We study how people and robots touch, and we build our own test equipment. We need a soft robot arm: six driven axes, soft air-filled surfaces where people touch it, and a hand that feels by air pressure, for trials in which people push it, lean on it and hand it things.

1. Five a year. Parts should cost no more than 25,000 euros an arm, with no single tool above 500 euros.
2. It carries 3 kg at the hand's flange with the arm level, at least 500 mm out from the shoulder axis.
3. The shoulder axis sits 450 to 550 mm above the bench. Shoulder, elbow and wrist each bend at least 80° forward, however the hand is turned.
4. Each arm axis reaches 150°/s with an empty hand.
5. Whatever is filled with air on the arm holds 10 kPa at most. Every air chamber and every fingertip gives its own pressure reading.
6. The hand takes and holds objects of 250 g. A damaged finger is changed without tools.
7. The base is at most 520 mm square, plugs and leads apart. The whole weighs at most 25 kg and stands free on a bench. We can drill the bench for fast work.
8. It runs on 230 V, with a 1,000 W supply. An emergency stop, used from outside the arm's reach, cuts every drive even if one switch contact welds. After a stop or a mains failure, no part may come down faster than 0.5 m/s.
9. The arm will also wear our own inflatable outer bag. Its drawstring neck closes under a round rim 310 mm across and pulls up with 50 N. The bag needs at least 120 m³/h of air, and our 55 mm cube projector must light it from inside.
10. Use is indoors, in a dry laboratory.

## Design

**What the level arm asks**

The worst static case is the arm stretched out level with 3 kg at the flange. The first question is what carries that load. Inflated links would be the softest answer. But an air beam at 10 kPa stays free of wrinkles only up to about half of π·p·r³, and at 35 N m that makes it some 260 mm across. Such a link is thicker than the 246 mm upper arm is long, and its tip wanders with pressure. So I build a stiff, motor-driven arm and put the air outside it, as cushions and sensors.

Next, where the motors go. Motors in the base with belts would keep the arm light, but they need pulleys and tensioners for every axis, all designed for five arms a year. A bought servo module in each joint brings its reducer, bearing, encoders and driver. The elbow module weighs 0.735 kg and costs the shoulder only 0.735 × 9.81 × 0.246 = 1.8 N m. I take modules. They are unsealed, which a dry laboratory allows.

The lengths are 246 mm from shoulder to elbow, 214.6 mm to the wrist and 121 mm to the flange, 581.6 mm in all. I estimate 5.3 kg beyond the shoulder, centred 0.34 m out. Axis by axis:

- Shoulder: 9.81 × (5.3 × 0.34 + 3 × 0.582) = 35 N m, from a 200 W module rated at 44.
- Elbow: about 17 N m, from a 100 W module rated at 25.
- Wrist: 9.81 × (3.7 × 0.121 + 0.5 × 0.08) = 4.8 N m, from a 20 W module rated at 5.1.
- Forearm roll: the same 4.8 N m when the wrist is bent, against 25.
- Hand roll: a load at the flange lies on its axis, so 5.1 N m is ample.
- Waist: no weight to lift, only about 1.75 kg m² to swing, with 44 N m.

The wrist is tight. Two 100 W modules there would cure it, but they add 3.9 N m at the shoulder and make the hand's cuff bigger. I keep the small ones and accept that the full load moves slowly at the wrist.

Each pitch servo lies in a milled U-shaped saddle. Two 6 mm cheeks and a bridge form the yoke round it. One cheek bolts to the motor's disc, and the other turns on a 15 × 24 × 5 ball bearing, so the disc does not carry the arm from one side. All the torque passes through the drive half of the bridge. Where the cheek's rebate leaves 6 mm of a 54 mm wide plate, 35 N m gives 35,000/(0.31 × 54 × 6²) ≈ 58 N/mm² in shear, about a third of yield for 6061-T6. Shoulder and elbow share their cheeks. The links are sawn 6063 profile, 54 mm across with a 48 mm bore. Counted only as a round tube, the upper one sees 6 N/mm².

**Soft rings on a stiff arm**

The large cushion is 360 mm across and 130 high, at 5 kPa, on the upper arm. The small one is 250 by 85, also at 5 kPa, on the forearm. The film is 0.38 mm PVC. It is pulled hardest where the large cushion's film leaves its clamp, with 0.005 × (118² - 63.5²)/(2 × 63.5 × 0.63 × 0.38) = 1.6 N/mm². Each half is vacuum-formed, and the rims are welded.

A one-piece ring glued to the arm would be simpler, but a leak would then scrap the link. Each film is clamped instead, between two O-rings, by an acetal cap screwed to a printed core. The core's 87 mm bore leaves a way for leads beside the link. Its M96 × 1.5 threads are cut on the lathe after printing. A relief valve is glued into the wall of each core and blows into the bore. There it has a 5 mm way out, where the tee that fills the cushion has only 1.2.

The cushions meet when the elbow folds. I set the elbow axis 30 mm ahead of the link, which at 90° puts the small cushion 30 mm higher and 30 mm further forward. They then press on each other at 90° forward and 60° back, and software stops the joint there.

Six pressure sensors sit on one board on the forearm, between the cushions. Leads and tubes run up inside the cores, come out under a guide on the small core, and cross the wrist in a loose loop to a comb on the hand.

**One motor to curl each finger**

A separate motor for each finger joint would add four. A crossed four-bar does it with one: 100° at the servo turns the last link 181°, so the fingertip folds back along the palm. The index and little fingers also roll, to suit round objects, and the thumb swings. That makes seven small servos at 7.4 V.

Continuous torque is 0.1 N m, and the fingertip's effective lever is about 136 mm, so a finger presses with about 0.7 N. Three fingers press an object on to the silicone palm pad. With friction of 0.8 on both faces they hold 3 × 0.7 × 2 × 0.8 = 3.4 N, against 2.5 N for 250 g.

Each fingertip is a rubber air cell 40 mm across with a 1.5 mm wall, screwed against an O-ring. Frame and links are printed in rigid resin. The first link turns with the servo's disc, and the other three pivots of each finger are 3 mm steel pins. The rubber pieces come from hand moulds, to stay within the tooling limit. Each finger's foot slides into a socket with a sprung detent, meant to let go at about 20 N.

**A box that must not tip**

The base is 457 mm square, with its outer feet 214 mm from the centre. The loaded, level arm has a moment of 3.55 kg m about the waist axis. The whole 22 kg rights it with 22 × 0.214 = 4.7 kg m. A 350 mm base of the same weight would have feet at 160 mm and just tip.

Swinging the waist eats into the 11 N m that is left, or 10 on the side of the heavy power supply. At 120°/s the outward pull of 16 N at shoulder height takes 8 N m. At 175°/s it takes 17 N m. So the floor plate has four 9 mm holes, and the arm is bolted down before it swings its full load faster than 120°/s or works with people in reach.

A folded or welded box would suit the loads too. At five a year I prefer sawn T-slot profile on a 6 mm laser-cut floor, with white acrylic panels: nothing needs a tool, and any side comes off with four screws. A 206 mm length of 50.8 mm profile makes the column and puts the shoulder axis 500 mm above the bench.

A round deck carries the column. On it lies a 310 mm collar that overhangs the deck by 20 mm, and the bag's drawstring closes under that. A blower feeds the bag through a sintered nylon duct. The projector snaps into a holder on the deck, and a tilted mirror on the column turns its beam outward.

The drives take about 35 A at 24 V, or 840 W. The stop button is on a 2 m lead. It halts the arm through the computer, and a second later two contactors in series open. The drives' rail then lies on a 0.1 ohm resistor, to which the resting contacts of both lead, so the motors brake as the arm sinks.

**Assembly and service**

The floor is fitted out first, then the frame, panels, deck and column. Waist, shoulder and upper link follow. The large cushion slides over its link before the elbow goes on, and the small one before the wrist. Hand and fingers come last. The price of this order is that a new large cushion means taking off the elbow.

**Against the list**

1. Cost: not costed; the parts list must be priced against 25,000 euros before release. Stock profile, laser-cut sheet, printed resin, hand moulds and shared cheeks serve it. The links' section must still be found in stock, as a die for it could cost more than 500 euros.
2. Load and reach: 3 kg at 582 mm is within the shoulder's and elbow's ratings, but not shown at the wrist. The 6% in hand there rests on estimated masses, with the hand's own centre taken at the flange. A load centred 11 mm further out uses that up. The hand must be weighed and balanced; above 5.1 N m, the wrist needs the 100 W modules.
3. Shoulder height: met, 500 mm. Bend: shoulder and elbow met, 90°. Wrist missed in one attitude: 90° with the thumb turned away from the small cushion, but 50° with it turned toward it. Even turned away, the palm dents the cushion in the last ten degrees. At 80° the thumb's housing, 68 mm beyond the wrist's axis and 78 mm to the side, comes within 68 × sin 80° + 78 × cos 80° = 80 mm of the forearm's axis, so the small cushion must shrink from 250 mm across to less than 160. That leaves under 20 mm of air round its 120 mm caps. The film's new shape has to be worked out, and whether so thin a ring still softens a push has to be tested.
4. Speed: met, 175°/s by the modules' rating against 150.
5. Pressure: met as filled, 5 kPa in both cushions, with six separate readings. Filled to 8.6 kPa, the small one would reach 10 at a dent of 1.3% of its volume (109.9/111.3 = 0.987, absolute). From 5 kPa it takes 4.5% (106.3/111.3 = 0.955), and each cushion's relief valve opens before that, at 8 kPa and 2.7% (106.3/109.3 = 0.973). A firmer push lets out air that nothing pumps back, so the cushion is then topped up by hand at its tee. Whether the small one is firm enough at 5 kPa, and how high the pressure peaks while a valve blows when someone leans on its cushion, are to be tested. The fingertips start at room pressure and have no valve. With their air squeezed by 9% (101.3/111.3 = 0.910) they too reach 10 kPa, so each needs a two-way relief valve.
6. Grip on 250 g: to be tested with the palm upright and facing down. Facing down, the fingertips curl under the object, which shortens their lever from a straight finger's 136 mm to about 90 at most, so three of them carry 3 × 0.1/0.09 = 3.3 N against 2.5. Finger change: no tools needed, but the detent's force is to be tested. Swung out, the thumb meets the index finger near 80°, so the controller must stop it short of that.
7. Base: met, 464 mm over the rear fittings. Mass: about 19 kg by estimate without the shoulder brake, to be weighed with it. Standing free: not yet shown. At 120°/s at the waist with full load, 35 + 8 = 43 N m stands against about 45, and a base one kilogram lighter than estimated uses up the rest. The weighing must settle it, with ballast if need be. The shoulder must also start and stop that load gently, which the brake under point 8 has yet to show at a mains failure. But an outward push of about 20 N at shoulder height tips the loaded, level arm even at rest, so it must be bolted down for every trial with people in reach, handing it things included. For slow trials that is a miss, as drilling the bench is offered only for fast work; it must be agreed for these too before release.
8. Supply: met, 840 + 30 + 2 + 12 = 884 W for drives, blower, fan and contactors. Stop with one welded contact: met by the second contactor. Its button, on 2 m of lead, can stand clear of the fingertips' 0.76 m reach. Sinking: there are no brakes. I estimate 30°/s, or 0.4 m/s at the fingertips, to be tested. That counts the shoulder alone; with elbow and wrist giving as fast it is 0.52 × (0.76 + 0.51 + 0.30) = 0.8 m/s, a miss. The shoulder must get a spring-applied brake that shuts when the drives are cut, which leaves 0.52 × (0.51 + 0.30) = 0.42 m/s; its weight and its jerk on the free base have to be worked out. Elbow and wrist may then sink at no more than 35°/s each, which is to be tested. With a lead from the second contactor alone, the resistor would stay off if that one welded, and the arm would sink faster, so the first contactor's resting contact leads to the resistor too.
9. Rim: met, 310 mm. Pried up by 50 N, each of its eight M4 screws takes 50/8 × 37/8 = 29 N, and the collar bends at 50 × 29/(756 × 3²/6) = 1.3 N/mm². Airflow: the blower is rated at 153 m³/h, but the duct's loss is to be tested. Projector: it fits; the picture is to be tested.
10. Dry laboratory: met. The modules would not suit a wet one.

The lead loop at the wrist must also be tried with both rolls and the wrist at their ends.

The model below still lacks the shoulder brake, the narrower cushion and the fingertips' valves. I won't release it before all three are in.

design.py (build123d, millimetres) builds the pieces and their assembly, and ends with product, the parts list, where each made piece names the folder of its shop programs. Its other words: bodies: what moves as one, the first standing still; joins: how the copies of a body hold; joints: a tree, each at 0 in the pose drawn; loops: pins that close a linkage; cables: drawn only; order: each copy with the way it comes from, and how far; show: about six seconds of the product at work; beside: lies by the product; bends: pressed aside as the other moves; yearly: how many are made in a year; spec: the ratings, loads, sizes and flows of such a product; drives: what moves each axis; tools: tool points with their payload. Part 1 of 4:

FILE: design.py
"""Soft research arm: six servo axes on a column, two air-filled ring cushions and a four-finger hand with air-sensing tips."""
import math
from collections import namedtuple
from contextlib import contextmanager
from functools import cache

from build123d import *


# ---------------------------------------------------------------- axes and pose
SHOULDER_HEIGHT = 373.15  # above the base
UPPER_ARM, ELBOW_OFFSET, FOREARM = 246, 30, 214.6
POSE = {"waist": -4, "shoulder": 27, "elbow": 27, "forearm roll": 0, "wrist": -36, "hand roll": 0,
        "index roll": 0, "little roll": 0, "thumb base pitch": 53,
        "index pitch": 67, "middle pitch": 58, "little pitch": 70, "thumb pitch": 7}
# The elbow module turns from -90 to 135; the two cushions press on each other at the limits below.
# The wrist has its whole range with the thumb turned away from the small cushion, which the palm dents in the last ten degrees.
# With the thumb turned toward it, the controller stops the wrist at 50 degrees.
RANGE = {"waist": (-180, 180), "shoulder": (-90, 90), "elbow": (-60, 90), "forearm roll": (-180, 180), "wrist": (-90, 90), "hand roll": (-180, 180),
         "index roll": (0, 90), "little roll": (0, 60), "thumb base pitch": (-35, 55),
         "index pitch": (0, 100), "middle pitch": (0, 100), "little pitch": (0, 100), "thumb pitch": (0, 100)}

PITCH = {3: 0.5, 4: 0.7, 5: 0.8, 6: 1.0}  # ISO coarse threads
CLEAR = {3: 3.4, 4: 4.5, 5: 5.5, 6: 6.6}
LEAD_IN = 0.5


def ring_of(count, radius, first=0):
    return [(radius * math.cos(a), radius * math.sin(a)) for a in (math.radians(first + 360 * k / count) for k in range(count))]


def grid(xs, ys):
    return [(x, y) for y in ys for x in xs]


def four(x, y, cx=0, cy=0):
    return grid((cx - x, cx + x), (cy - y, cy + y))


def rectangle(x0, x1, y0, y1, r=0):
    return [(x0, y0, r), (x1, y0, r), (x1, y1, r), (x0, y1, r)]


def turn(p, degrees):
    c, s = math.cos(math.radians(degrees)), math.sin(math.radians(degrees))
    return (p[0] * c - p[1] * s, p[0] * s + p[1] * c, *p[2:])


def all_round(quarter):
    return [turn(p, a) for a in (0, 90, 180, 270) for p in quarter]


def octagon(side, corner, r=0):
    return all_round([(side / 2, side / 2 - corner, r), (side / 2 - corner, side / 2, r)])


# ---------------------------------------------------------------- base
BASE, BASE_HEIGHT, PANEL, TOP_PANEL = 457.2, 127, 3, 5
RAIL, RAIL_PORT, RAIL_TAP, RAIL_LIP, KEY_HOLE = 20, 4.2, 12, 1.8, 4.5  # 20-series T-slot profile, slot 6
RAIL_SECTION = all_round([(10, 10, 1.5), (3.1, 10), (3.1, 8.2), (5.5, 8.2), (5.5, 6.6), (2.8, 3.9), (-2.8, 3.9), (-5.5, 6.6), (-5.5, 8.2), (-3.1, 8.2), (-3.1, 10)])
FOOT_HEIGHT, FLOOR = 4, 6
FLOOR_TOP, FRAME_TOP, FRAME = FOOT_HEIGHT + FLOOR, BASE_HEIGHT - TOP_PANEL, BASE / 2 - PANEL
RAIL_AT, RAIL_HEIGHT, DECK_POST_AT = FRAME - RAIL / 2, FRAME_TOP - RAIL / 2, 95
RAIL_LENGTH, CORNER_POST, DECK_POST = 2 * (FRAME - RAIL), FRAME_TOP - RAIL - FLOOR_TOP, BASE_HEIGHT - FLOOR_TOP
CUBE_FLOOR = 2.4
REVEAL, SEAM = 5, 1.5  # the frame shows along the edges of the panels
PANEL_HALF, PANEL_FOOT, TOP_OPENING = FRAME - REVEAL, 2, 126
SIDE_OUTLINE = rectangle(-PANEL_HALF, PANEL_HALF, PANEL_FOOT, FRAME_TOP - REVEAL, 1)
RAIL_SCREWS, POST_SCREWS = grid((-130, 130), (RAIL_HEIGHT,)), grid((-RAIL_AT, RAIL_AT), (30,))
TOP_SCREWS, TOP_HOLE = [(RAIL_AT, 45), (45, RAIL_AT)], 3.6
CORNERS, DECK_POSTS, SEAM_RAIL = four(RAIL_AT, RAIL_AT), ring_of(4, DECK_POST_AT), RAIL_AT - DECK_POST_AT - RAIL
DOWEL, DOWEL_LENGTH, DOWEL_SEAT, DOWEL_ASIDE = 6, 12, 5.98, 9  # one stands in a slot of each post, and keeps it square
DOWELS = all_round([(RAIL_AT - DOWEL_ASIDE, RAIL_AT), (DECK_POST_AT - DOWEL_ASIDE, 0)])
# It stands free for light work. To swing its full load faster than 120 degrees a second it is bolted down with four M8
ANCHORS, ANCHOR_HOLE = four(180, 180), 9
FEET = all_round([(214, 192), (192, 214)]) + ring_of(4, 118)  # at the edges against tipping, and just outside the deck posts
DECK, DECK_D, COLLAR, COLLAR_D, COLLAR_BORE = 8, 270, 3, 310, 236  # the bag's drawstring closes under the collar
DECK_TOP = BASE_HEIGHT + DECK
COLLAR_SCREWS = ring_of(8, 126, 22.5)
CABLE_HOLE, CABLE_HOLE_D, BUNDLE_D, TIE_HEIGHT = (-12.7, 42), 28, 17, 172

# Inside the base and on its rear panel
SUPPLY_AT, CONVERTER_AT, COMPUTER_AT, POWER_BOARD_AT, EARTH_AT = (-164.5, 0), (110, -168), (95, 128), (-30, -165), (-70, 195)
ADAPTERS_AT = [(-45, 125), (-45, 155)]
SUPPLY_HOLES, CONVERTER_HOLES, COMPUTER_HOLES = four(45, 115), grid((-44, 44), (0,)), grid((-47.5, 47.5), (0,))
SAFETY_RELAY_AT, CONTACTORS_AT, RESISTOR_AT = (-20, 14), [(-80, -85), (-36, -85)], (-132, -196)
SAFETY_RELAY_HOLES, CONTACTOR_HOLES, RESISTOR_HOLES = grid((0,), (-55, 55)), grid((0,), (-25, 25)), [(-19.85, -10.7), (19.85, 10.7)]
CONTACTOR_STUDS, CONTACTOR_TOP = {"open": (-9, -9), "common": (9, -9), "shut": (0, 10)}, 58
POWER_BOARD, BOARD, SPACER = (130, 80), 1.6, 6
POWER_BOARD_HOLES = four(60, 35)
BRANCHES = ("wrist", "elbow", "waist", "shoulder", "converter")
POWER_PLUGS = {"plus": (-55, 12), "minus": (-55, -8), "to contactors": (-38, 26), "from contactors": (-14, 30), "sensors": (-10, -2), "stop": (-24, -32),
               "blower": (56, -22), "fan": (56, -9), **{name: (4.5 + 11.5 * k, 9) for k, name in enumerate(BRANCHES)}}
DUCT_D, DUCT_WALL, DUCT_BEND, DUCT_SOCKET = 76, 2, 45, 18  # 3 inch duct
OUTLET_AT, BLOWER_AXIS, BLOWER_LENGTH = (50, -60), 50, 127
BLOWER_AT = (OUTLET_AT[0] + DUCT_BEND + 2 + BLOWER_LENGTH / 2, OUTLET_AT[1])
BLOWER_HOLES, DUCT_HOLES = four(22, 50), grid((20,), (-47, 47))
INLET_AT, INLET_CUT, INLET_HOLES = (168, 48), (47.5, 27.5), grid((0,), (-20, 20))  # IEC 60320 C14 inlet
STOP_AT, STOP_HOLE, JACK_AT, JACK_HOLE = (108, 74), 12.2, (2, 74), 8.2  # M12 socket, 5.5 mm DC jack
DATA_PORTS, DATA_HOLE = {"Network port": (34, 74), "USB port": (72, 74)}, 22.3  # 22 mm panel ports
INTAKE_AT, GUARD_HOLES, GUARD_WIRE, DUCT_BAR_PITCH = (BLOWER_AT[1], FLOOR_TOP + BLOWER_AXIS), four(35.75, 35.75), 1.6, 10  # 80 mm fan guard
# Cooling air comes in beside the supply and the computer, and a fan blows it out beyond the power board and the converter.
VENT, VENTS = (50, 6), grid((-70,), range(72, 109, 12)) + grid((115,), range(24, 61, 12)) + grid((185,), range(36, 97, 12))
REAR_VENTS, FAN_AT, FAN = grid((40, 100), range(20, 45, 12)), (-156, INTAKE_AT[1]), (80, 25)
BRICK, BRICK_AT, BRICK_TURN = (75, 170, 33), (374, -109), -25
STOP_BOX, STOP_BOX_AT = (68, 68, 48), (305, 195)  # stowed behind the base; in use it stands out of the arm's reach, on its 2 m lead


def shifted(at, holes):
    return [(at[0] + x, at[1] + y) for x, y in holes]


FLOOR_M4 = shifted(SUPPLY_AT, SUPPLY_HOLES) + shifted(CONVERTER_AT, CONVERTER_HOLES) + shifted(BLOWER_AT, BLOWER_HOLES) + shifted(OUTLET_AT, DUCT_HOLES) + [EARTH_AT]
STOP_CIRCUIT_SCREWS = shifted(SAFETY_RELAY_AT, SAFETY_RELAY_HOLES) + [p for at in CONTACTORS_AT for p in shifted(at, CONTACTOR_HOLES)]
FLOOR_M4 += STOP_CIRCUIT_SCREWS
FLOOR_M3 = shifted(POWER_BOARD_AT, POWER_BOARD_HOLES) + shifted(RESISTOR_AT, RESISTOR_HOLES)

# ---------------------------------------------------------------- servo modules
# side, corner chamfer, length, horn, pilot, horn screws, index pin, side screws (across, along), rear screws
Servo = namedtuple("Servo", "side corner length horn pilot horn_screws pin across along rear")
H54_200 = Servo(54, 5, 126, 48, 16, tuple(ring_of(8, 19, 22.5)), (0, 12.5), 13, 18, tuple(four(20, 20)))
H54_100 = H54_200._replace(length=108)
H42_20 = Servo(42, 4, 84, 36, 12, tuple(ring_of(6, 14)), (0, 14), 11, 12, tuple(four(15, 15)))
HORN, HORN_SHAFT, SERVO_TAP, REAR_PILOT = 3, 9, 7, 10
CAP_ROW, CAP_SEAM = 16, 24  # from the rear face
# The 54 mm servos have a two-pin power socket beside the RS-485 one; the 42 mm servos draw their 24 V through the latter.
Socket = namedtuple("Socket", "row wide high")
SOCKETS, PLUG_HEIGHT, PLUG_RIM = {"Bus plug": Socket(5, 13, 5), "Power plug": Socket(13, 10, 5.4), "Signal plug": Socket(20.5, 9, 3)}, 6.5, 1.5
HUB_D, HUB_FLANGE, HUB_SHOULDER, HUB_BORE, HUB_SCREWS = 40, 3.5, 4, 6, ring_of(4, 15)
BEARING_BORE, BEARING_D, BEARING_WIDTH, BEARING_SEAT = 15, 24, 5, 23.98  # 6802 ball bearing in an N7 seat


def span(servo):
    """Between the cheeks of a pitch joint."""
    return servo.length + HUB_SHOULDER


def side_rows(servo):
    """Rows of side screws, from the horn's face."""
    return [span(servo) / 2 - servo.along, span(servo) / 2 + servo.along, servo.length - CAP_ROW]


# ---------------------------------------------------------------- brackets and links
SADDLE_BASE, SADDLE_PLAY, CHEEK, REBATE, OVERHANG, SPIGOT = 6, 0.1, 6, 1, 2, 2
COUNTERBORE, COUNTERBORE_DEEP, LINK_COUNTERBORE, LINK_COUNTERBORE_DEEP = 6, 3.2, 8, 2.5
PIN_HOLE, CHEEK_TAP, BEARING_LIP = 3.1, 9, 22
Saddle = namedtuple("Saddle", "servo wall half_length top")  # top: above the servo's axis
SHOULDER_SADDLE, ELBOW_SADDLE, WRIST_SADDLE = Saddle(H54_200, 5, 27, 19), Saddle(H54_100, 5, 27, 19), Saddle(H42_20, 4, 24, 16)
Yoke = namedtuple("Yoke", "servo top bridge screws holes")  # top: of the cheeks, above the axis
ARM_YOKE, WRIST_YOKE = Yoke(H54_200, 43, 7, (-21, -7, 7, 21), ring_of(6, 19.5, 30)), Yoke(H42_20, 32, 6, (-15, 0, 15), [])
LIGHTENING = 6
LINK_SECTION, LINK_BORE, LINK_PORT, LINK_TAP = octagon(54, 5, 1), 48, 3.3, 12
LINK_PORTS = H54_100.rear


def bridge_top(yoke):
    return yoke.top - REBATE + yoke.bridge


def saddle_drop(saddle):
    return saddle.servo.side / 2 + SADDLE_BASE


UPPER_LINK = UPPER_ARM - saddle_drop(ELBOW_SADDLE) - bridge_top(ARM_YOKE)
FOREARM_HORN = FOREARM - saddle_drop(WRIST_SADDLE)
FOREARM_LINK = FOREARM_HORN - H54_100.length - bridge_top(ARM_YOKE)
FLANGE = bridge_top(WRIST_YOKE) + H42_20.length
WAIST_HORN = BASE_HEIGHT + SHOULDER_HEIGHT - saddle_drop(SHOULDER_SADDLE)

COLUMN, COLUMN_SLOT, COLUMN_PORT, COLUMN_TAP = 50.8, 12.7, 5, 15  # 2 x 2 inch T-slot profile, 10 series
COLUMN_TOP = WAIST_HORN - H54_200.length
COLUMN_LENGTH, COLUMN_PORTS = COLUMN_TOP - DECK_TOP, four(COLUMN_SLOT, COLUMN_SLOT)
COLUMN_SECTION = all_round([(COLUMN / 2, COLUMN / 2, 2)] + [(c + x, COLUMN / 2 - y) for c in (COLUMN_SLOT, -COLUMN_SLOT) for x, y in
                           ((3.3, 0), (3.3, 2.2), (7.2, 2.2), (7.2, 4), (3, 8.2), (-3, 8.2), (-7.2, 4), (-7.2, 2.2), (-3.3, 2.2), (-3.3, 0))])
COLUMN_VOID = all_round([(8.2, 8.2), (8.2, 15.6), (3.2, 20.6), (3.2, 23.2), (-3.2, 23.2), (-3.2, 20.6), (-8.2, 15.6)])
PLATE_STEP = (H54_200.side - COLUMN) / 2
PLATE, PLATE_OUTLINE, PLATE_STEP_AT = PLATE_STEP + 5, rectangle(-COLUMN / 2, COLUMN / 2, -79, 96, 3), -1
PLATE_GROOVE, PLATE_GROOVE_ENDS, PLATE_SINK, PLATE_COUNTERBORE = 7, (-20, 86), 2, 10
PLATE_M5 = grid((-COLUMN_SLOT, COLUMN_SLOT), (-67, -38))
PLATE_M3 = grid((-H54_200.across, H54_200.across), [H54_200.length - row for row in side_rows(H54_200)])

# ---------------------------------------------------------------- projector and mirror
PROJECTOR, PROJECTOR_AT, HOLDER_FLOOR, HOLDER_WALL, HOLDER_SCREWS = 55, (-56, 0), 3, 2.5, grid((0,), (-15, 15))
MIRROR, MIRROR_FOOT, MIRROR_BEND = (56, 50, 2), 268, 135
BRACKET_SHEET, BRACKET_RADIUS, BRACKET_LEG, BRACKET_ARM, BRACKET_HOLES = 2, 2, 70, 62, grid((60,), (-COLUMN_SLOT, COLUMN_SLOT))

# ---------------------------------------------------------------- ring cushions
FILM, FILM_WELD = 0.38, 6
# diameter, height, half the distance between the films' seats, place on its link, place of its screws, direction of its tee, the film's sag over the tee's nut
Cushion = namedtuple("Cushion", "d height seat centre screws tee sag")
LARGE = Cushion(360, 130, 44.5, 134, bridge_top(ARM_YOKE) + 11, 35, 0.17)  # filled to 5 kPa
SMALL = Cushion(250, 85, 20, 150, FOREARM_HORN - side_rows(H54_100)[2], -50, 0.51)  # filled to 5 kPa
CAP_D, CAP, CAP_EDGE, SPANNER_HOLES, SPANNER_HOLE = 120, 7.6, 2, ring_of(4, 54.5, 45), (4, 3)
CORE_THREAD, FINE_PITCH, RELIEF, CORE_BORE, CORE_FLANGE, CORE_NECK = 96, 1.5, 2.5, 87, 5, 8
CORE_WEB, CORE_PLAY, CORE_TAB = 3, 0.3, 38
SEAL_RING, SEAL_GROOVE, LIP_RING, LIP_RECESS = (108, 3), (4, 2.3), (98, 2), (103, 1.6)
FILM_FOOT, FILM_HOLE, TEE_THREAD = 4, CORE_THREAD + 0.4, 4.8  # 10-32 UNF
VALVE, VALVE_RIM, VALVE_BORE, VALVE_SEAT = (8, 8), (12, 1.5), 5, 49  # relief valve in the core's wall; its seat is measured from the core's axis

# The cable guide leads tubes and leads out of the small core under the circle that the wrist sweeps
GUIDE_D, GUIDE_BORE, GUIDE_HEIGHT, GUIDE_ROOF, GUIDE_COMB, GUIDE_LANE = 110, 76, 8, 1.5, 6, 3.4
GUIDE_SCREWS, GUIDE_FOOT, TAPPING_PILOT, TAPPING_DEEP, TAPPING_BOSS = grid((0,), (-38.5, 38.5)), 2.5, 2.4, 9, 8

SENSOR_BOARD, SENSOR_BOARD_Z, SENSOR_BOARD_HOLES, SHORT_SPACER = (76, 32), 63.5, grid((-13, 13), (11,)), 4  # on the back of the forearm
SENSORS = grid([12.5 * (k - 2.5) for k in range(6)], (-10,))
SENSOR_PLUGS = {"fingertips": (-27, 11.5), "supply": (22, 11.5), "cushions": (31, 11.5)}

# ---------------------------------------------------------------- hand
XL_HALF, XL_TOP, XL_BOTTOM, XL_HORN, XL_RIVETS = 12, 9, -27, 15, 6  # XL-320 servo, about its output axis
HORN_RIVETS = all_round([(XL_RIVETS, 0)])
SNUG, BARB, BASE_BARB = 0.15, 0.6, 1.6  # the base's barbs reach over the servo's round corners on to its flat top
# Two-piece rivets: a pin spreads the legs behind the web of the horn
RIVET, RIVET_HEAD, RIVET_PLATE, RIVET_WEB, RIVET_BARB, RIVET_ROOM = 4, 5.6, 2.5, 1.2, 4.7, 5
XL_SOCKETS, IDLER_END = grid((-4.5, 4.5), (-9,)), 5.5  # the crank's idler cheek ends clear of the sockets
FINGER_BASE, FINGER_BASE_FOOT, FINGER_BASE_RIM, BASE_KEY = 29, -29.4, -12.5, 2.5  # one cut corner keys it
# Bare friction would not outlast the printer's scatter: a sprung tongue holds each finger with about 20 N, and lets it go by hand
TONGUE, TONGUE_SLIT, RIDGE, RIDGE_AT = (16, 1.7), 1, 0.78, FINGER_BASE_FOOT + 14
CHANNEL_REAR = -FINGER_BASE / 2 - SNUG  # the base lies against the front wall, so all of its play is behind it
MOUNT_BACK, MOUNT_SIDE, MOUNT_FOOT, ROLL_BELOW = 15.6, 14.2, -29.2, 18
# Crossed four-bar, whose last link lies along the palm when the finger is shut
CRANK, GROUND_PIVOT, TIP_PIVOT, ROCKER_KNEE = 55, (4, 13.5), (-15.5, 6), (19, 11)
ROCKER = math.dist(GROUND_PIVOT, (TIP_PIVOT[0], CRANK + TIP_PIVOT[1]))
CRANK_ENDS, CRANK_CHEEK, ROCKER_HALF, LINK_PLAY, FLANK, FLANK_FACE = (11, 8), 3.5, 2.5, 0.3, 1.5, (20, 32)
PIVOT, PIVOT_SEAT, PIVOT_EYE = 3, 3.2, 3.3
TIP_D, TIP_STRAIGHT, TIP_WALL = 40, 30, 1.5
TIP_FLANGE, TIP_THREAD, TIP_COLLAR, TIP_RIM, TIP_HOLLOW = (13.5, 19.5), 30, 9, 1.5, 23
TIP_RING, TIP_GROOVE, PORT_AT, PORT_D, BARB_D = (32, 2), (2.8, 1.55), (8, 0), 5, 2.4
GASKET_D, GASKET_BORE, GASKET_FLANGE = PORT_D + 0.3, 1.8, (6.6, 1)
TIP_COLLAR_D = TIP_D - 2 * TIP_WALL - 0.1
PALM_DECK, PALM_RIM, PALM_BACK, PALM_WALL, PALM_HALF = 6, 14, 22, 3, 35
PALM_ROWS = [(-58, 68, 68, 33), (-44, 68, 71, 32), (-29, 69, 87, 26), (-14, 70, 111, 16), (0, 70, 124, 9)]  # height, thickness, width, corner
FINGER_SPREAD, KNUCKLE_X, MIDDLE_LEAD, THUMB_BELOW, THUMB_AT, THUMB_ROOM = 85.5, -14, 5.2, 79, (-52, -79), 20  # the index finger shuts past the thumb
ROLL_X, ROLL_Z = KNUCKLE_X + MOUNT_BACK + XL_HORN, PALM_DECK - FINGER_BASE_FOOT
THUMB_Z = ROLL_Z + ROLL_BELOW + MIDDLE_LEAD - THUMB_BELOW - XL_HORN
PAD_AT, PAD_SIZE, PAD_CORNER, PAD_HEIGHT = (5, -8), (66, 74), 24, 12
ROOTS = {"thumb": Plane((*THUMB_AT, THUMB_Z), x_dir=(0, -1, 0), z_dir=(-1, 0, 0)).location,
         **{name: Pos(ROLL_X, s * FINGER_SPREAD / 2, ROLL_Z) * Rot(0, 0, 90) for s, name in enumerate(("index", "middle", "little"), -1)}}
COMB_X, COMB_Z, COMB_LANES, COMB_GRIP = 44, (-36, -30), [-12.5, -7.5, -2.5, 2.5, 9], 0.2  # grips four air tubes and the hand's lead
WRIST_LOOP = 125  # how far their slack stands out behind the hand
AIR_TUBE = 3.175  # 1/8 inch tube
POWER_LEAD, WRIST_LEAD, BUS_LEAD = 5.5, 3.5, 3  # sleeved, twisted pairs of 1.3, 0.5 and 0.2 mm2
HAND_LEAD = POWER_LEAD  # with the data wire laid in its twist
HAND_LANES, WRIST_LANES = list(zip(COMB_LANES, [AIR_TUBE] * 4 + [HAND_LEAD])), [(15, WRIST_LEAD), (19.5, BUS_LEAD)]
HUB_BOARD, HUB_BOARD_Z, HUB_BOARD_HOLES, HUB_BOSS = (52, 34), 6, grid((-21.5, 21.5), (-4,)), 3  # on the back of the hand
HUB_PLUGS = {name: (10 * k - 15, 10) for k, name in enumerate(ROOTS)}

# ---------------------------------------------------------------- features
CUT = Mode.SUBTRACT
WAY = {"x": (1, 0, 0), "y": (0, 1, 0), "z": (0, 0, 1)}


def across(axis, at):
    """The sketch plane across an axis: it reads (y, z), (x, z) or (x, y)."""
    return {"x": Plane.YZ.offset(at), "y": Plane.XZ.offset(-at), "z": Plane.XY.offset(at)}[axis]


def segments(corners):
    """A closed outline of corners (x, y) or (x, y, radius) as lines (a, b) and arcs (a, b, centre, counter-clockwise)."""
    bends = []
    for k, c in enumerate(corners):
        p, r = Vector(*c[:2]), c[2] if len(c) > 2 else 0
        u, v = ((Vector(*corners[j % len(corners)][:2]) - p).normalized() for j in (k - 1, k + 1))
        half = math.radians(u.get_angle(v)) / 2
        bends.append((p + u * (r / math.tan(half)), p + v * (r / math.tan(half)), p + (u + v).normalized() * (r / math.sin(half)), v.cross(u).Z > 0, r))
    path = []
    for (a, b, centre, left, r), after in zip(bends, bends[1:] + bends[:1]):
        if r:
            path.append(((a.X, a.Y), (b.X, b.Y), (centre.X, centre.Y), left))
        if (after[0] - b).length > 1e-6:
            path.append(((b.X, b.Y), (after[0].X, after[0].Y)))
    return path


def sketch_of(corners, plane):
    with BuildSketch(plane) as sketch:
        with BuildLine():
            for a, b, *arc in segments(corners):
                if arc:
                    RadiusArc(a, b, math.dist(a, arc[0]) * (-1 if arc[1] else 1))
                else:
                    Line(a, b)
        make_face()
    return sketch.sketch


def prism(corners, start, end, axis="z", mode=Mode.ADD):
    extrude(sketch_of(corners, across(axis, start)), amount=end - start, dir=WAY[axis], mode=mode)


def block(x0, x1, y0, y1, z0, z1, r=0, mode=Mode.ADD):
    prism(rectangle(*sorted((x0, x1)), *sorted((y0, y1)), r), z0, z1, mode=mode)


def boss(d, start, end, at=((0, 0),), axis="z", mode=Mode.ADD):
    with BuildSketch(across(axis, start)) as sketch:
        with Locations(*at):
            Circle(d / 2)
    extrude(sketch.sketch, amount=end - start, dir=WAY[axis], mode=mode)


def hole(d, start, end, at=((0, 0),), axis="z"):
    boss(d, start, end, at, axis, CUT)


def tapped(size, start, depth, at, axis="z"):
    """A blind thread, drilled three pitches deeper."""
    hole(size, start, start + depth, at, axis)
    hole(size - PITCH[size], start, start + depth + math.copysign(3 * PITCH[size], depth), at, axis)


def turned(profile, mode=Mode.ADD):
    revolve(sketch_of(profile, Plane.XZ), Axis.Z, mode=mode)


def countersink(d, face, down, at=((0, 0),)):
    """A 90 degree cone, d across at the face."""
    with Locations(*[Pos(x, y, face) * Rot(180 if down else 0, 0, 0) for x, y in at]):
        Cone(d / 2, 1, d / 2 - 1, align=(Align.CENTER, Align.CENTER, Align.MIN), mode=CUT)


def hull(circles, start, end, axis="y", mode=Mode.ADD):
    """A link's plate: circles (x, y, radius), counter-clockwise, joined by their tangents."""
    normals = [math.atan2(b[1] - a[1], b[0] - a[0]) - math.acos((a[2] - b[2]) / math.dist(a[:2], b[:2])) for a, b in zip(circles, circles[1:] + circles[:1])]
    on = lambda c, angle: (c[0] + c[2] * math.cos(angle), c[1] + c[2] * math.sin(angle))
    with BuildSketch(across(axis, start)) as sketch:
        with BuildLine():
            for k, c in enumerate(circles):
                before, after = normals[k - 1], normals[k]
                if c[2]:
                    ThreePointArc(on(c, before), on(c, before + (after - before) % math.tau / 2), on(c, after))
                Line(on(c, after), on(circles[(k + 1) % len(circles)], after))
        make_face()
    extrude(sketch.sketch, amount=end - start, dir=WAY[axis], mode=mode)


# ---------------------------------------------------------------- made pieces: base
def t_slot(length, key_holes=()):
    with BuildPart() as part:
        prism(RAIL_SECTION, 0, length)
        hole(RAIL_PORT, 0, length)
        hole(5, 0, RAIL_TAP)
        hole(5, length, length - RAIL_TAP)
        if key_holes:
            hole(KEY_HOLE, -RAIL, RAIL, key_holes, "x")
    return part.part


RAIL_KEY_HOLES, POST_KEY_HOLES = [(0, RAIL_LENGTH / 2)], [(0, RAIL_HEIGHT - FLOOR_TOP)]


@cache
def make_frame_rail():
    return t_slot(RAIL_LENGTH, RAIL_KEY_HOLES)


@cache
def make_seam_rail():
    """Bears two top quarters and shuts the seam between them. The heads of its end screws lie in the slots of rail and post."""
    return t_slot(SEAM_RAIL)


@cache
def make_corner_post():
    return t_slot(CORNER_POST)


@cache
def make_deck_post():
    return t_slot(DECK_POST, POST_KEY_HOLES)


def vents(at, thick):
    with BuildSketch() as slots:
        with Locations(*at):
            SlotOverall(*VENT)
    extrude(slots.sketch, amount=thick, mode=CUT)


@cache
def make_floor_plate():
    half = FRAME - 0.3
    with BuildPart() as part:
        block(-half, half, -half, half, 0, FLOOR, 2)
        hole(CLEAR[5], 0, FLOOR, CORNERS + DECK_POSTS)
        hole(CLEAR[3], 0, FLOOR, shifted(COMPUTER_AT, COMPUTER_HOLES))
        hole(4, 0, FLOOR, FLOOR_M4)
        hole(3, 0, FLOOR, FLOOR_M3)
        hole(DOWEL_SEAT, 0, FLOOR, DOWELS)
        hole(ANCHOR_HOLE, 0, FLOOR, ANCHORS)
        vents(VENTS, FLOOR)
    return part.part


@cache
def make_side_panel():
    with BuildPart() as part:
        prism(SIDE_OUTLINE, 0, PANEL)
        hole(CLEAR[3], 0, PANEL, RAIL_SCREWS + POST_SCREWS)
    return part.part


@cache
def make_rear_panel():
    with BuildPart() as part:
        add(make_side_panel())
        prism(rectangle(INLET_AT[0] - INLET_CUT[0] / 2, INLET_AT[0] + INLET_CUT[0] / 2, INLET_AT[1] - INLET_CUT[1] / 2, INLET_AT[1] + INLET_CUT[1] / 2, 1), 0, PANEL, mode=CUT)
        hole(CLEAR[3], 0, PANEL, shifted(INLET_AT, INLET_HOLES) + shifted(INTAKE_AT, GUARD_HOLES) + shifted(FAN_AT, GUARD_HOLES))
        hole(STOP_HOLE, 0, PANEL, [STOP_AT])
        hole(JACK_HOLE, 0, PANEL, [JACK_AT])
        hole(DATA_HOLE, 0, PANEL, DATA_PORTS.values())
        hole(DUCT_D, 0, PANEL, [INTAKE_AT, FAN_AT])
        vents(REAR_VENTS, PANEL)
    return part.part


@cache
def make_top_quarter():
    with BuildPart() as part:
        block(SEAM / 2, PANEL_HALF, SEAM / 2, PANEL_HALF, 0, TOP_PANEL, 1)
        hole(2 * TOP_OPENING, 0, TOP_PANEL)
        hole(TOP_HOLE, 0, TOP_PANEL, TOP_SCREWS)
    return part.part


@cache
def make_deck():
    with BuildPart() as part:
        boss(DECK_D, 0, DECK)
        hole(DUCT_D + 0.6, 0, DECK, [OUTLET_AT])
        hole(CABLE_HOLE_D, 0, DECK, [CABLE_HOLE])
        hole(CLEAR[6], 0, DECK, COLUMN_PORTS)
        hole(CLEAR[5], 0, DECK, DECK_POSTS)
        hole(4, 0, DECK, COLLAR_SCREWS)
        hole(3, 0, DECK, shifted(PROJECTOR_AT, HOLDER_SCREWS))
    return part.part


@cache
def make_bag_collar():
    with BuildPart() as part:
        boss(COLLAR_D, 0, COLLAR)
        hole(COLLAR_BORE, 0, COLLAR)
        hole(CLEAR[4], 0, COLLAR, COLLAR_SCREWS)
    return part.part


@cache
def make_duct():
    """From the blower up through the deck, with a guard in its mouth"""
    top, bore = DECK_TOP - FLOOR_TOP, DUCT_D - 2 * DUCT_WALL
    elbow = Axis((DUCT_BEND, 0, BLOWER_AXIS + DUCT_BEND), (0, 1, 0))
    x, y = DUCT_HOLES[1]
    with BuildPart() as part:
        block(x - 8, x + 8, -y - 7, y + 7, 0, 3, 4)
        block(x - 1.5, x + 1.5, -22, 22, 3, BLOWER_AXIS)
        for d, socket, length, mode in ((DUCT_D, DUCT_D + 5, -2, Mode.ADD), (bore, DUCT_D + 0.4, 2, CUT)):
            with BuildSketch(across("x", DUCT_BEND)):
                with Locations((0, BLOWER_AXIS)):
                    Circle(d / 2)
            revolve(axis=elbow, revolution_arc=90, mode=mode)
            boss(d, BLOWER_AXIS + DUCT_BEND, top, mode=mode)
            boss(socket, DUCT_BEND + max(length, 0), DUCT_BEND + 2 + DUCT_SOCKET, [(0, BLOWER_AXIS)], "x", mode)
        hole(bore, DUCT_BEND, DUCT_BEND + 2, [(0, BLOWER_AXIS)], "x")
        with BuildSketch(Plane.XY.offset(top - 4)):
            with GridLocations(DUCT_BAR_PITCH, 1, 7, 1):
                Rectangle(2, DUCT_D)
            Circle(bore / 2 + 1, mode=Mode.INTERSECT)
        extrude(amount=4)
        hole(CLEAR[4], 0, 3, DUCT_HOLES)
    return part.part


# ---------------------------------------------------------------- made pieces: column
@cache
def make_column():
    with BuildPart() as part:
        prism(COLUMN_SECTION, 0, COLUMN_LENGTH)
        prism(COLUMN_VOID, 0, COLUMN_LENGTH, mode=CUT)
        hole(COLUMN_PORT, 0, COLUMN_LENGTH, COLUMN_PORTS)
        hole(6, 0, COLUMN_TAP, COLUMN_PORTS)
    return part.part


@cache
def make_column_plate():
    """Ties the waist servo to the column."""
    with BuildPart() as part:
        prism(PLATE_OUTLINE, 0, PLATE)
        block(-COLUMN, COLUMN, PLATE_STEP_AT, H54_200.length, 0, PLATE_STEP, mode=CUT)
        for x in (-H54_200.across, H54_200.across):
            hull([(x, y, PLATE_GROOVE / 2) for y in PLATE_GROOVE_ENDS], PLATE - PLATE_SINK, PLATE, "z", CUT)
        hole(CLEAR[3], 0, PLATE, PLATE_M3)
        hole(CLEAR[5], 0, PLATE, PLATE_M5)
        hole(PLATE_COUNTERBORE, PLATE - PLATE_SINK, PLATE, PLATE_M5)
    return part.part


@cache
def make_projector_holder():
    half, top = PROJECTOR / 2 + SNUG, HOLDER_FLOOR + PROJECTOR + SNUG
    with BuildPart() as part:
        block(-half, half, -half, half, 0, HOLDER_FLOOR)
        for s in (-1, 1):
            prism([(s * y, z) for y, z in ((half, 0), (half + HOLDER_WALL, 0), (half + HOLDER_WALL, top + 2.5), (half + 0.8, top + 2.5), (half - 0.8, top + 0.6), (half - 0.8, top), (half, top))], -half, half, "x")
            block(s * half, s * (half + 1.5), -half + 8, half - 8, 0, HOLDER_FLOOR + 2)
        hole(14, half, half + HOLDER_WALL, [(0, 25)], "y")  # for the video lead
        hole(CLEAR[3], 0, HOLDER_FLOOR, HOLDER_SCREWS)
        countersink(6.9, HOLDER_FLOOR, True, HOLDER_SCREWS)
    return part.part


@cache
def make_mirror_bracket():
    inner, outer, half = BRACKET_RADIUS, BRACKET_RADIUS + BRACKET_SHEET, MIRROR[1] / 2
    at = lambda r, along, angle=MIRROR_BEND: (lambda p: (p[0], p[1] + outer))(turn((-along, -r), -angle))
    with BuildPart() as part:
        with BuildSketch(across("y", -half)):
            with BuildLine():
                Polyline((0, 0), (BRACKET_LEG, 0), (BRACKET_LEG, BRACKET_SHEET), (0, BRACKET_SHEET))
                Polyline(at(inner, 0), at(inner, BRACKET_ARM), at(outer, BRACKET_ARM), at(outer, 0))
                for r in (inner, outer):
                    ThreePointArc(at(r, 0, 0), at(r, 0, MIRROR_BEND / 2), at(r, 0))
            make_face()
        extrude(amount=2 * half, dir=WAY["y"])
        hole(CLEAR[5], 0, BRACKET_SHEET, BRACKET_HOLES)
    return part.part


# ---------------------------------------------------------------- made pieces: arm
def saddle_inside(size):
    return size.servo.side / 2 + SADDLE_PLAY / 2


def saddle_screws(size):
    """In each wall: (y, z) above the saddle's foot."""
    return four(size.servo.along, size.servo.across, 0, saddle_drop(size))


def saddle_outline(size, reach=0):
    outside = size.servo.side / 2 + size.wall
    return rectangle(-outside, reach or outside, -size.half_length, size.half_length, 2)


def saddle(size, reach=0):
    """The U that holds a pitch servo's case."""
    top, inside = saddle_drop(size) + size.top, saddle_inside(size)
    prism(saddle_outline(size, reach), 0, top)
    block(-inside, inside, -2 * size.half_length, 2 * size.half_length, SADDLE_BASE, top, mode=CUT)
    hole(CLEAR[3], -size.servo.side, size.servo.side, saddle_screws(size), "x")


def horn_seat(servo, thick):
    """Pilot, index pin and sunk screws for a servo's output disc at z = 0."""
    hole(servo.pilot, 0, thick)
    countersink(servo.pilot + 2 * LEAD_IN, 0, False)
    hole(PIN_HOLE, 0, thick, [servo.pin])
    hole(CLEAR[3], 0, thick, servo.horn_screws)
    hole(COUNTERBORE, thick - COUNTERBORE_DEEP, thick, servo.horn_screws)


def spigot(d, start, end, x=0):
    way = math.copysign(LEAD_IN, end - start)
    with BuildSketch(Plane.XZ) as sketch:
        Polygon(*[(x + r, z) for r, z in ((0, start), (d / 2, start), (d / 2, end - way), (d / 2 - LEAD_IN, end), (0, end))], align=None)
    revolve(sketch.sketch, Axis((x, 0, 0), (0, 0, 1)))


@cache
def make_shoulder_saddle():
    with BuildPart() as part:
        saddle(SHOULDER_SADDLE)
        horn_seat(H54_200, SADDLE_BASE)
    return part.part


@cache
def make_wrist_saddle():
    with BuildPart() as part:
        saddle(WRIST_SADDLE)
        horn_seat(H54_100, SADDLE_BASE)
    return part.part


ELBOW_SHELF = ELBOW_OFFSET + H54_100.side / 2
ELBOW_LINK_SCREWS = shifted((ELBOW_OFFSET, 0), LINK_PORTS)
LINK_SPIGOT = LINK_BORE - 0.3


@cache
def make_elbow_saddle():
    with BuildPart() as part:
        saddle(ELBOW_SADDLE, ELBOW_SHELF)
        block(H54_100.side / 2 + ELBOW_SADDLE.wall, ELBOW_SHELF, -H54_100.side, H54_100.side, SADDLE_BASE, UPPER_ARM, mode=CUT)
        spigot(LINK_SPIGOT, 0, -SPIGOT, ELBOW_OFFSET)
        hole(CLEAR[4], 0, SADDLE_BASE, ELBOW_LINK_SCREWS)
        hole(LINK_COUNTERBORE, SADDLE_BASE - LINK_COUNTERBORE_DEEP, SADDLE_BASE, ELBOW_LINK_SCREWS)
    return part.part


def cheek_outline(yoke):
    r = yoke.servo.side / 2
    return [(-r, -r, r), (r, -r, r), (r, yoke.top), (-r, yoke.top)]


def cheek(yoke, driven):
    with BuildPart() as part:
        prism(cheek_outline(yoke), 0, CHEEK)
        tapped(3, yoke.top, -CHEEK_TAP, grid(yoke.screws, (CHEEK / 2,)), "y")
        if driven:
            horn_seat(yoke.servo, CHEEK)
        else:
            hole(BEARING_SEAT, 0, BEARING_WIDTH)
            hole(BEARING_LIP, 0, CHEEK)
            countersink(BEARING_D + 2 * LEAD_IN, 0, False)
            if yoke.holes:
                hole(LIGHTENING, 0, CHEEK, yoke.holes)
    return part.part


@cache
def make_drive_cheek():
    return cheek(ARM_YOKE, True)


@cache
def make_idler_cheek():
    return cheek(ARM_YOKE, False)


@cache
def make_wrist_drive_cheek():
    return cheek(WRIST_YOKE, True)


@cache
def make_wrist_idler_cheek():
    return cheek(WRIST_YOKE, False)


def bridge_screws(yoke, servo):
    return grid(yoke.screws, [s * (span(servo) + CHEEK) / 2 for s in (-1, 1)])


def bridge_outline(servo, offset=0):
    r, end = servo.side / 2, span(servo) / 2 + CHEEK + OVERHANG
    if not offset:
        return rectangle(-r, r, -end, end, 2)
    return [(-r, -end, 2), (r, -end, 2), (r + offset, -r, 6), (r + offset, r, 6), (r, end, 2), (-r, end, 2)]


def bridge(yoke, servo, pilot, screws, size, sunk, offset=0):
    """Joins two cheeks, which stand in its rebates, and carries the next link."""
    with BuildPart() as part:
        prism(bridge_outline(servo, offset), 0, yoke.bridge)
        for s in (-1, 1):
            block(-servo.length, servo.length, s * span(servo) / 2, s * span(servo), 0, REBATE, mode=CUT)
        spigot(pilot, yoke.bridge, yoke.bridge + SPIGOT, offset)
        hole(CLEAR[3], 0, yoke.bridge, bridge_screws(yoke, servo))
        hole(CLEAR[size], 0, yoke.bridge, shifted((offset, 0), screws))
        hole(sunk[0], 0, sunk[1], shifted((offset, 0), screws))
    return part.part


SHOULDER_BRIDGE = (ARM_YOKE, H54_200, LINK_SPIGOT, LINK_PORTS, 4, (LINK_COUNTERBORE, LINK_COUNTERBORE_DEEP), 0)
ELBOW_BRIDGE = (ARM_YOKE, H54_100, LINK_SPIGOT, LINK_PORTS, 3, (COUNTERBORE, COUNTERBORE_DEEP), ELBOW_OFFSET)
WRIST_BRIDGE = (WRIST_YOKE, H42_20, REAR_PILOT - 0.1, H42_20.rear, 3, (COUNTERBORE, COUNTERBORE_DEEP), 0)


@cache
def make_shoulder_bridge():
    return bridge(*SHOULDER_BRIDGE)


@cache
def make_elbow_bridge():
    return bridge(*ELBOW_BRIDGE)


@cache
def make_wrist_bridge():
    return bridge(*WRIST_BRIDGE)


HUB_JOURNAL = [(BEARING_BORE / 2 - LEAD_IN, HUB_SHOULDER + BEARING_WIDTH), (BEARING_BORE / 2, HUB_SHOULDER + BEARING_WIDTH - LEAD_IN), (BEARING_BORE / 2, HUB_SHOULDER),
               (BEARING_BORE / 2 + 1.2, HUB_SHOULDER), (BEARING_BORE / 2 + 1.2, HUB_FLANGE), (HUB_D / 2, HUB_FLANGE)]
HUB_PILOT = [(REAR_PILOT / 2 - 0.05 - LEAD_IN, -SPIGOT), (REAR_PILOT / 2 - 0.05, LEAD_IN - SPIGOT), (REAR_PILOT / 2 - 0.05, 0), (HUB_D / 2, 0)]
HUB_COUNTERSINK = 6.8


@cache
def make_idler_hub():
    """On the rear of a pitch servo; it carries the idler bearing"""
    with BuildPart() as part:
        turned([(0, HUB_JOURNAL[0][1]), *HUB_JOURNAL, *HUB_PILOT[::-1], (0, -SPIGOT)])
        hole(HUB_BORE, -SPIGOT, HUB_SHOULDER + BEARING_WIDTH)
        hole(CLEAR[3], 0, HUB_FLANGE, HUB_SCREWS)
        countersink(HUB_COUNTERSINK, HUB_FLANGE, True, HUB_SCREWS)
    return part.part


def link_tube(length):
    prism(LINK_SECTION, 0, length)
    hole(LINK_BORE, 0, length)
    hole(LINK_PORT, 0, length, LINK_PORTS)


CORE_SCREWS = grid((-H54_100.across, H54_100.across), (LARGE.screws - bridge_top(ARM_YOKE),))
SENSOR_BOARD_SCREWS = shifted((0, SENSOR_BOARD_Z - bridge_top(ARM_YOKE)), SENSOR_BOARD_HOLES)


@cache
def make_upper_arm_link():
    with BuildPart() as part:
        link_tube(UPPER_LINK)
        hole(4, 0, LINK_TAP, LINK_PORTS)
        hole(4, UPPER_LINK, UPPER_LINK - LINK_TAP, LINK_PORTS)
        hole(3, -H54_100.side, H54_100.side, CORE_SCREWS, "y")
    return part.part


@cache
def make_forearm_link():
    with BuildPart() as part:
        link_tube(FOREARM_LINK)
        hole(3, 0, H54_100.side, SENSOR_BOARD_SCREWS, "x")
    return part.part


# ---------------------------------------------------------------- made pieces: ring cushions
def crown(size):
    return (size.d - size.height + FILM_WELD) / 2


def film_line(size, inset, port):
    """Half a filled membrane, from the clamped seat over the crown to the welded rim: three arcs. The plain half tucks into the port half."""
    start, seat, top, bulge = CAP_D / 2 + 1, size.seat + FILM, size.height / 2, size.d / 2 - crown(size) - (0 if port else FILM)
    slope = 2 * math.atan2(top - seat, crown(size) - start)
    shoulder = (crown(size) - start) / math.sin(slope) - FILM_FOOT
    foot = lambda a: (start + (FILM_FOOT + inset) * math.sin(a), seat + FILM_FOOT - (FILM_FOOT + inset) * math.cos(a))
    rise = lambda a: (crown(size) - (shoulder - inset) * math.sin(a), top - shoulder + (shoulder - inset) * math.cos(a))
    rim = lambda a: (crown(size) + (bulge - inset) * math.sin(a), top - bulge + (bulge - inset) * math.cos(a))
    return [[foot(0), foot(slope / 2), foot(slope)], [rise(slope), rise(slope / 2), rise(0)], [rim(0), rim(math.pi / 4), rim(math.pi / 2)]]


def film(size, port):
    outer, inner = film_line(size, 0, port), film_line(size, FILM, port)
    with BuildPart() as part:
        with BuildSketch(Plane.XZ):
            with BuildLine():
                for arc in outer + inner:
                    ThreePointArc(*arc)
                Polyline(outer[-1][-1], (outer[-1][-1][0], -FILM_WELD / 2), (inner[-1][-1][0], -FILM_WELD / 2), inner[-1][-1])
                Polyline(outer[0][0], (FILM_HOLE / 2, size.seat + FILM), (FILM_HOLE / 2, size.seat), inner[0][0])
            make_face()
        revolve(axis=Axis.Z)
        if port:
            hole(TEE_THREAD + 0.2, 0, size.height, [turn((crown(size), 0), size.tee)])
    return part.part


@cache
def make_large_film():
    return film(LARGE, False)


@cache
def make_large_port_film():
    return film(LARGE, True)


@cache
def make_small_film():
    return film(SMALL, False)


@cache
def make_small_port_film():
    return film(SMALL, True)


def core(size):
    """An airtight sleeve with a flange and a thread at each end. Its webs grip the link, and leave a cable way before and behind it"""
    r, seat, end = CORE_THREAD / 2, size.seat, size.seat + CORE_NECK
    groove, web, screws = (SEAL_RING[0] + SEAL_RING[1]) / 2, H54_100.side / 2 + CORE_PLAY, size.screws - size.centre
    half = [(r - 1, seat - CORE_FLANGE - 4), (r + 3, seat - CORE_FLANGE), (CAP_D / 2, seat - CORE_FLANGE, 1.5), (CAP_D / 2, seat, 1),
            (groove + SEAL_GROOVE[0] / 2, seat), (groove + SEAL_GROOVE[0] / 2, seat - SEAL_GROOVE[1]), (groove - SEAL_GROOVE[0] / 2, seat - SEAL_GROOVE[1]), (groove - SEAL_GROOVE[0] / 2, seat),
            (r - 1.2, seat), (r - 1.2, seat + RELIEF), (r, seat + RELIEF), (r, end - 1), (r - 1, end), (CORE_BORE / 2, end, 1.5)]
    chord = lambda at: math.sqrt((CORE_BORE / 2 + 1.5) ** 2 - at ** 2)
    web_end = [(chord(web), web), (CORE_TAB / 2 + 7, chord(CORE_TAB / 2 + 7)), (CORE_TAB / 2 + 7, web + CORE_WEB)]
    with BuildPart() as part:
        turned([(p[0], -p[1], *p[2:]) for p in half[::-1]] + half)
        for s in (-1, 1):
            prism([(t * x, s * y) for t in (-1, 1) for x, y in web_end[::t]], -end, end)
            prism([(-CORE_TAB / 2, screws - 6, 5), (CORE_TAB / 2, screws - 6, 5), (CORE_TAB / 2, -end), (-CORE_TAB / 2, -end)], s * web, s * (web + CORE_WEB), "y")
            for t in (-1, 1):
                prism([(t * web, s * web), (t * (web - 4.6), s * web), (t * web, s * (web - 4.6))], 2 - end, end - 2)
        hole(CLEAR[3], -CAP_D / 2, CAP_D / 2, grid((-H54_100.across, H54_100.across), (screws,)), "y")
        boss(VALVE_RIM[0] + 4, -CORE_BORE / 2 - 1.5, -VALVE_SEAT, axis="y")  # a flat seat for the relief valve
        hole(VALVE[0] + SNUG, -VALVE_SEAT, 3 - CORE_BORE / 2, axis="y")
    return part.part


@cache
def make_large_core():
    return core(LARGE)


@cache
def make_small_core():
    end = SMALL.seat + CORE_NECK
    with BuildPart() as part:
        add(core(SMALL))
        for _, y in GUIDE_SCREWS:
            block(-TAPPING_BOSS / 2, TAPPING_BOSS / 2, y - 6.5, y + 6.5, end - TAPPING_DEEP - 2, end)
        hole(TAPPING_PILOT, end, end - TAPPING_DEEP, GUIDE_SCREWS)
    return part.part


@cache
def make_cable_guide():
    """A roof over the small core's mouth, with a comb for the tubes and leads of hand and wrist."""
    r, roof = GUIDE_D / 2, GUIDE_HEIGHT - GUIDE_ROOF
    with BuildPart() as part:
        turned([(r - GUIDE_COMB, 0), (r, 0), (r, GUIDE_HEIGHT, 1), (GUIDE_BORE / 2, GUIDE_HEIGHT, 0.5), (GUIDE_BORE / 2, roof, 0.5), (r - GUIDE_COMB, roof)])
        for s in (-1, 1):
            block(-5.5, 5.5, s * (GUIDE_SCREWS[1][1] - 4), s * (r - 2), 0, GUIDE_FOOT, 2)
        for y, d in HAND_LANES + WRIST_LANES:
            half = d / 2 + SNUG
            prism([(y - half, -1), (y + half, -1), (y + half, GUIDE_LANE + half, d / 2), (y - half, GUIDE_LANE + half, d / 2)], 0, GUIDE_D, "x", CUT)
        hole(CLEAR[3], 0, GUIDE_FOOT, GUIDE_SCREWS)
        hole(TAPPING_BOSS, GUIDE_FOOT, GUIDE_HEIGHT, GUIDE_SCREWS)
    return part.part


@cache
def make_cushion_cap():
    with BuildPart() as part:
        turned([(LIP_RECESS[0] / 2, 0), (CAP_D / 2, 0), (CAP_D / 2, CAP, CAP_EDGE), (CORE_THREAD / 2, CAP), (CORE_THREAD / 2, LIP_RECESS[1]), (LIP_RECESS[0] / 2, LIP_RECESS[1])])
        size, deep = SPANNER_HOLE
        hole(size, CAP, CAP - deep, SPANNER_HOLES)
        with Locations(*[(x, y, CAP - deep) for x, y in SPANNER_HOLES]):  # the drill's point
            Cone(0, size / 2, 0.3 * size, align=(Align.CENTER, Align.CENTER, Align.MAX), mode=CUT)
    return part.part


def circuit_board(size, holes):
    with BuildPart() as part:
        block(-size[0] / 2, size[0] / 2, -size[1] / 2, size[1] / 2, 0, BOARD, 2)
        hole(3.2, 0, BOARD, holes)
    return part.part


@cache
def make_sensor_board():
    return circuit_board(SENSOR_BOARD, SENSOR_BOARD_HOLES)


@cache
def make_power_board():
    return circuit_board(POWER_BOARD, POWER_BOARD_HOLES)


@cache
def make_hand_bus_hub():
    return circuit_board(HUB_BOARD, HUB_BOARD_HOLES)


# ---------------------------------------------------------------- made pieces: hand
def palm_body(wall):
    with BuildPart() as part:
        for z, thick, wide, corner in PALM_ROWS:
            with BuildSketch(Plane.XY.offset(z)):
                RectangleRounded(thick - 2 * wall, wide - 2 * wall, corner - wall)
        loft()
    return part.part


def pad_outline(more=0):
    (y, z), (wide, high) = PAD_AT, PAD_SIZE
    return rectangle(y - wide / 2 - more, y + wide / 2 + more, z - high / 2 - more, z + high / 2 + more, PAD_CORNER + more)


def ridge(more=0):
    """Across a finger's base: the detent's section, (y, z)."""
    high = 2 * SNUG + RIDGE + more
    return [(CHANNEL_REAR, RIDGE_AT - high), (CHANNEL_REAR + high, RIDGE_AT), (CHANNEL_REAR, RIDGE_AT + 1.7 * high)]


def key_corner(x, y, top):
    prism([(x, y), (x, y + BASE_KEY), (x - BASE_KEY, y)], FINGER_BASE_FOOT, top, mode=CUT)


def channel():
    """The room for a finger's base, round the tongue in its rear wall."""
    half, rear, (wide, thick), top = FINGER_BASE / 2, CHANNEL_REAR, TONGUE, FINGER_BASE_FOOT + PALM_BACK - PALM_DECK
    with BuildPart() as part:
        block(-half, half, rear, rear + FINGER_BASE, FINGER_BASE_FOOT, top)
        key_corner(half, rear, top)
        block(-wide / 2 - TONGUE_SLIT, wide / 2 + TONGUE_SLIT, rear - PALM_WALL - 1, rear, FINGER_BASE_FOOT, top)
        prism([(rear - thick, top), (rear - thick, FINGER_BASE_FOOT), (rear, FINGER_BASE_FOOT), *ridge(), (rear, top)], -wide / 2, wide / 2, "x", CUT)
    return part.part


def outrigger(mouth, back):
    """Round the thumb's channel, with no corner that could cut the small cushion."""
    y, half = THUMB_AT[1], FINGER_BASE / 2 + PALM_WALL
    with BuildPart() as part:
        prism([(y - half, THUMB_Z - half, 4.5), (y + half, THUMB_Z - half), (y + half, THUMB_Z + half), (y - half, THUMB_Z + half, 4.5)], mouth, back, "x")
        fillet(part.edges().group_by(Axis.X)[-1].sort_by(Axis.Y)[:-1], PALM_WALL - 0.5)
    return part.part


HUB_BOARD_SCREWS = shifted((0, HUB_BOARD_Z), HUB_BOARD_HOLES)

@cache
def make_palm_frame():
    """A cuff round the roll servo that flares into the palm, with a channel for each finger's base and an outrigger for the thumb's."""
    (tx, ty), (_, thick, wide, corner) = THUMB_AT, PALM_ROWS[-1]
    floor, outside = tx - FINGER_BASE_FOOT, FINGER_BASE / 2 + PALM_WALL
    mouth, back = floor - PALM_BACK + PALM_DECK, floor + PALM_WALL
    with BuildPart() as part:
        add(palm_body(0))
        block(-thick / 2, thick / 2, -wide / 2, wide / 2, 0, PALM_RIM, corner)
        prism([(6, -wide / 2, 2), (thick / 2, -wide / 2, corner), (thick / 2, wide / 2, corner), (6, wide / 2, 2)], PALM_RIM, PALM_BACK)
        prism(pad_outline(0.5), -PALM_HALF - 1, -PALM_HALF + 3.5, "x")
        prism(pad_outline(-6), -PALM_HALF, -15, "x")
        block(-PALM_HALF + 3.5, 0, -wide, wide, PALM_RIM, wide, mode=CUT)
        add(outrigger(mouth, back))
        block(mouth, tx + THUMB_ROOM, ty - outside, ty + outside, THUMB_Z + FINGER_BASE / 2 - 0.5, THUMB_Z + outside, mode=CUT)  # the thumb swings here
        block(floor, back, ty, 0, THUMB_Z - outside, THUMB_Z + outside)
        for z in (THUMB_Z - outside, THUMB_Z + outside - PALM_WALL):  # gussets
            prism([(tx + THUMB_ROOM, ty + outside), (floor, ty + outside), (floor, ty - FINGER_BASE / 2 + 2), (back, ty - FINGER_BASE / 2 + 2), (10, -20), (-15, -20)], z, z + PALM_WALL)
        block(0, COMB_X + 3.2, COMB_LANES[0] - 3.5, COMB_LANES[-1] + 5, *COMB_Z, 1)
        boss(TAPPING_BOSS, PALM_HALF - 1, PALM_HALF + HUB_BOSS, HUB_BOARD_SCREWS, "x")
        add(palm_body(PALM_WALL), mode=CUT)
        for y, d in HAND_LANES:
            hole(d - COMB_GRIP, *COMB_Z, [(COMB_X, y)])
            block(COMB_X, thick, y - 0.38 * d, y + 0.38 * d, *COMB_Z, mode=CUT)
        block(-PALM_HALF + 3.5, ROLL_X - outside, -wide / 2 + PALM_WALL, wide / 2 - PALM_WALL, PALM_DECK, PALM_RIM, 5, CUT)
        room = channel()
        with Locations(*ROOTS.values()):
            add(room, mode=CUT)
        for y in (-FINGER_SPREAD / 4, FINGER_SPREAD / 4):  # cable ways
            block(-8, thick, y - 3.5, y + 3.5, PALM_DECK + 2, PALM_BACK, mode=CUT)
        hole(TAPPING_PILOT, PALM_HALF + HUB_BOSS, PALM_HALF + HUB_BOSS - TAPPING_DEEP, HUB_BOARD_SCREWS, "x")
        hole(H42_20.pilot + 0.3, 0, 2.5)
        hole(PIN_HOLE + 0.2, 0, 2.5, [H42_20.pin])
        hole(CLEAR[3], 0, PALM_DECK, H42_20.horn_screws)
        hole(COUNTERBORE, PALM_DECK - COUNTERBORE_DEEP, PALM_BACK, H42_20.horn_screws)
    return part.part


@cache
def make_palm_pad():
    """Cast silicone, Shore 30A."""
    (wide, high) = PAD_SIZE
    with BuildPart() as part:
        block(-wide / 2, wide / 2, -high / 2, high / 2, 0, PAD_HEIGHT, PAD_CORNER)
        fillet(part.edges().group_by(Axis.Z)[-1], PAD_HEIGHT - 1)
    return part.part


def base_plug(top):
    """What slides into a channel of the palm, with a notch for its tongue."""
    half = FINGER_BASE / 2 - SNUG
    with BuildPart() as part:
        block(-half, half, -half, half, FINGER_BASE_FOOT, top)
        key_corner(half, -half, top)
        chamfer(part.edges().group_by(Axis.Z)[0], 0.8)
        prism(ridge(0.05), -TONGUE[0] / 2 - TONGUE_SLIT, TONGUE[0] / 2 + TONGUE_SLIT, "x", CUT)
    return part.part


@cache
def make_finger_base():
    """Holds a roll servo between two snap arms."""
    inside, top = XL_HALF + SNUG, XL_TOP + SNUG
    with BuildPart() as part:
        add(base_plug(FINGER_BASE_RIM))
        block(-inside, inside, -inside, inside, XL_BOTTOM, FINGER_BASE_RIM, mode=CUT)
        for s in (-1, 1):
            prism([(s * x, z) for x, z in ((inside, FINGER_BASE_RIM), (inside + 2, FINGER_BASE_RIM), (inside + 2, top + 4.5), (inside + 0.6, top + 4.5), (XL_HALF - BASE_BARB, top + 0.8), (XL_HALF - BASE_BARB, top), (inside, top))], -9, 9, "y")
    return part.part
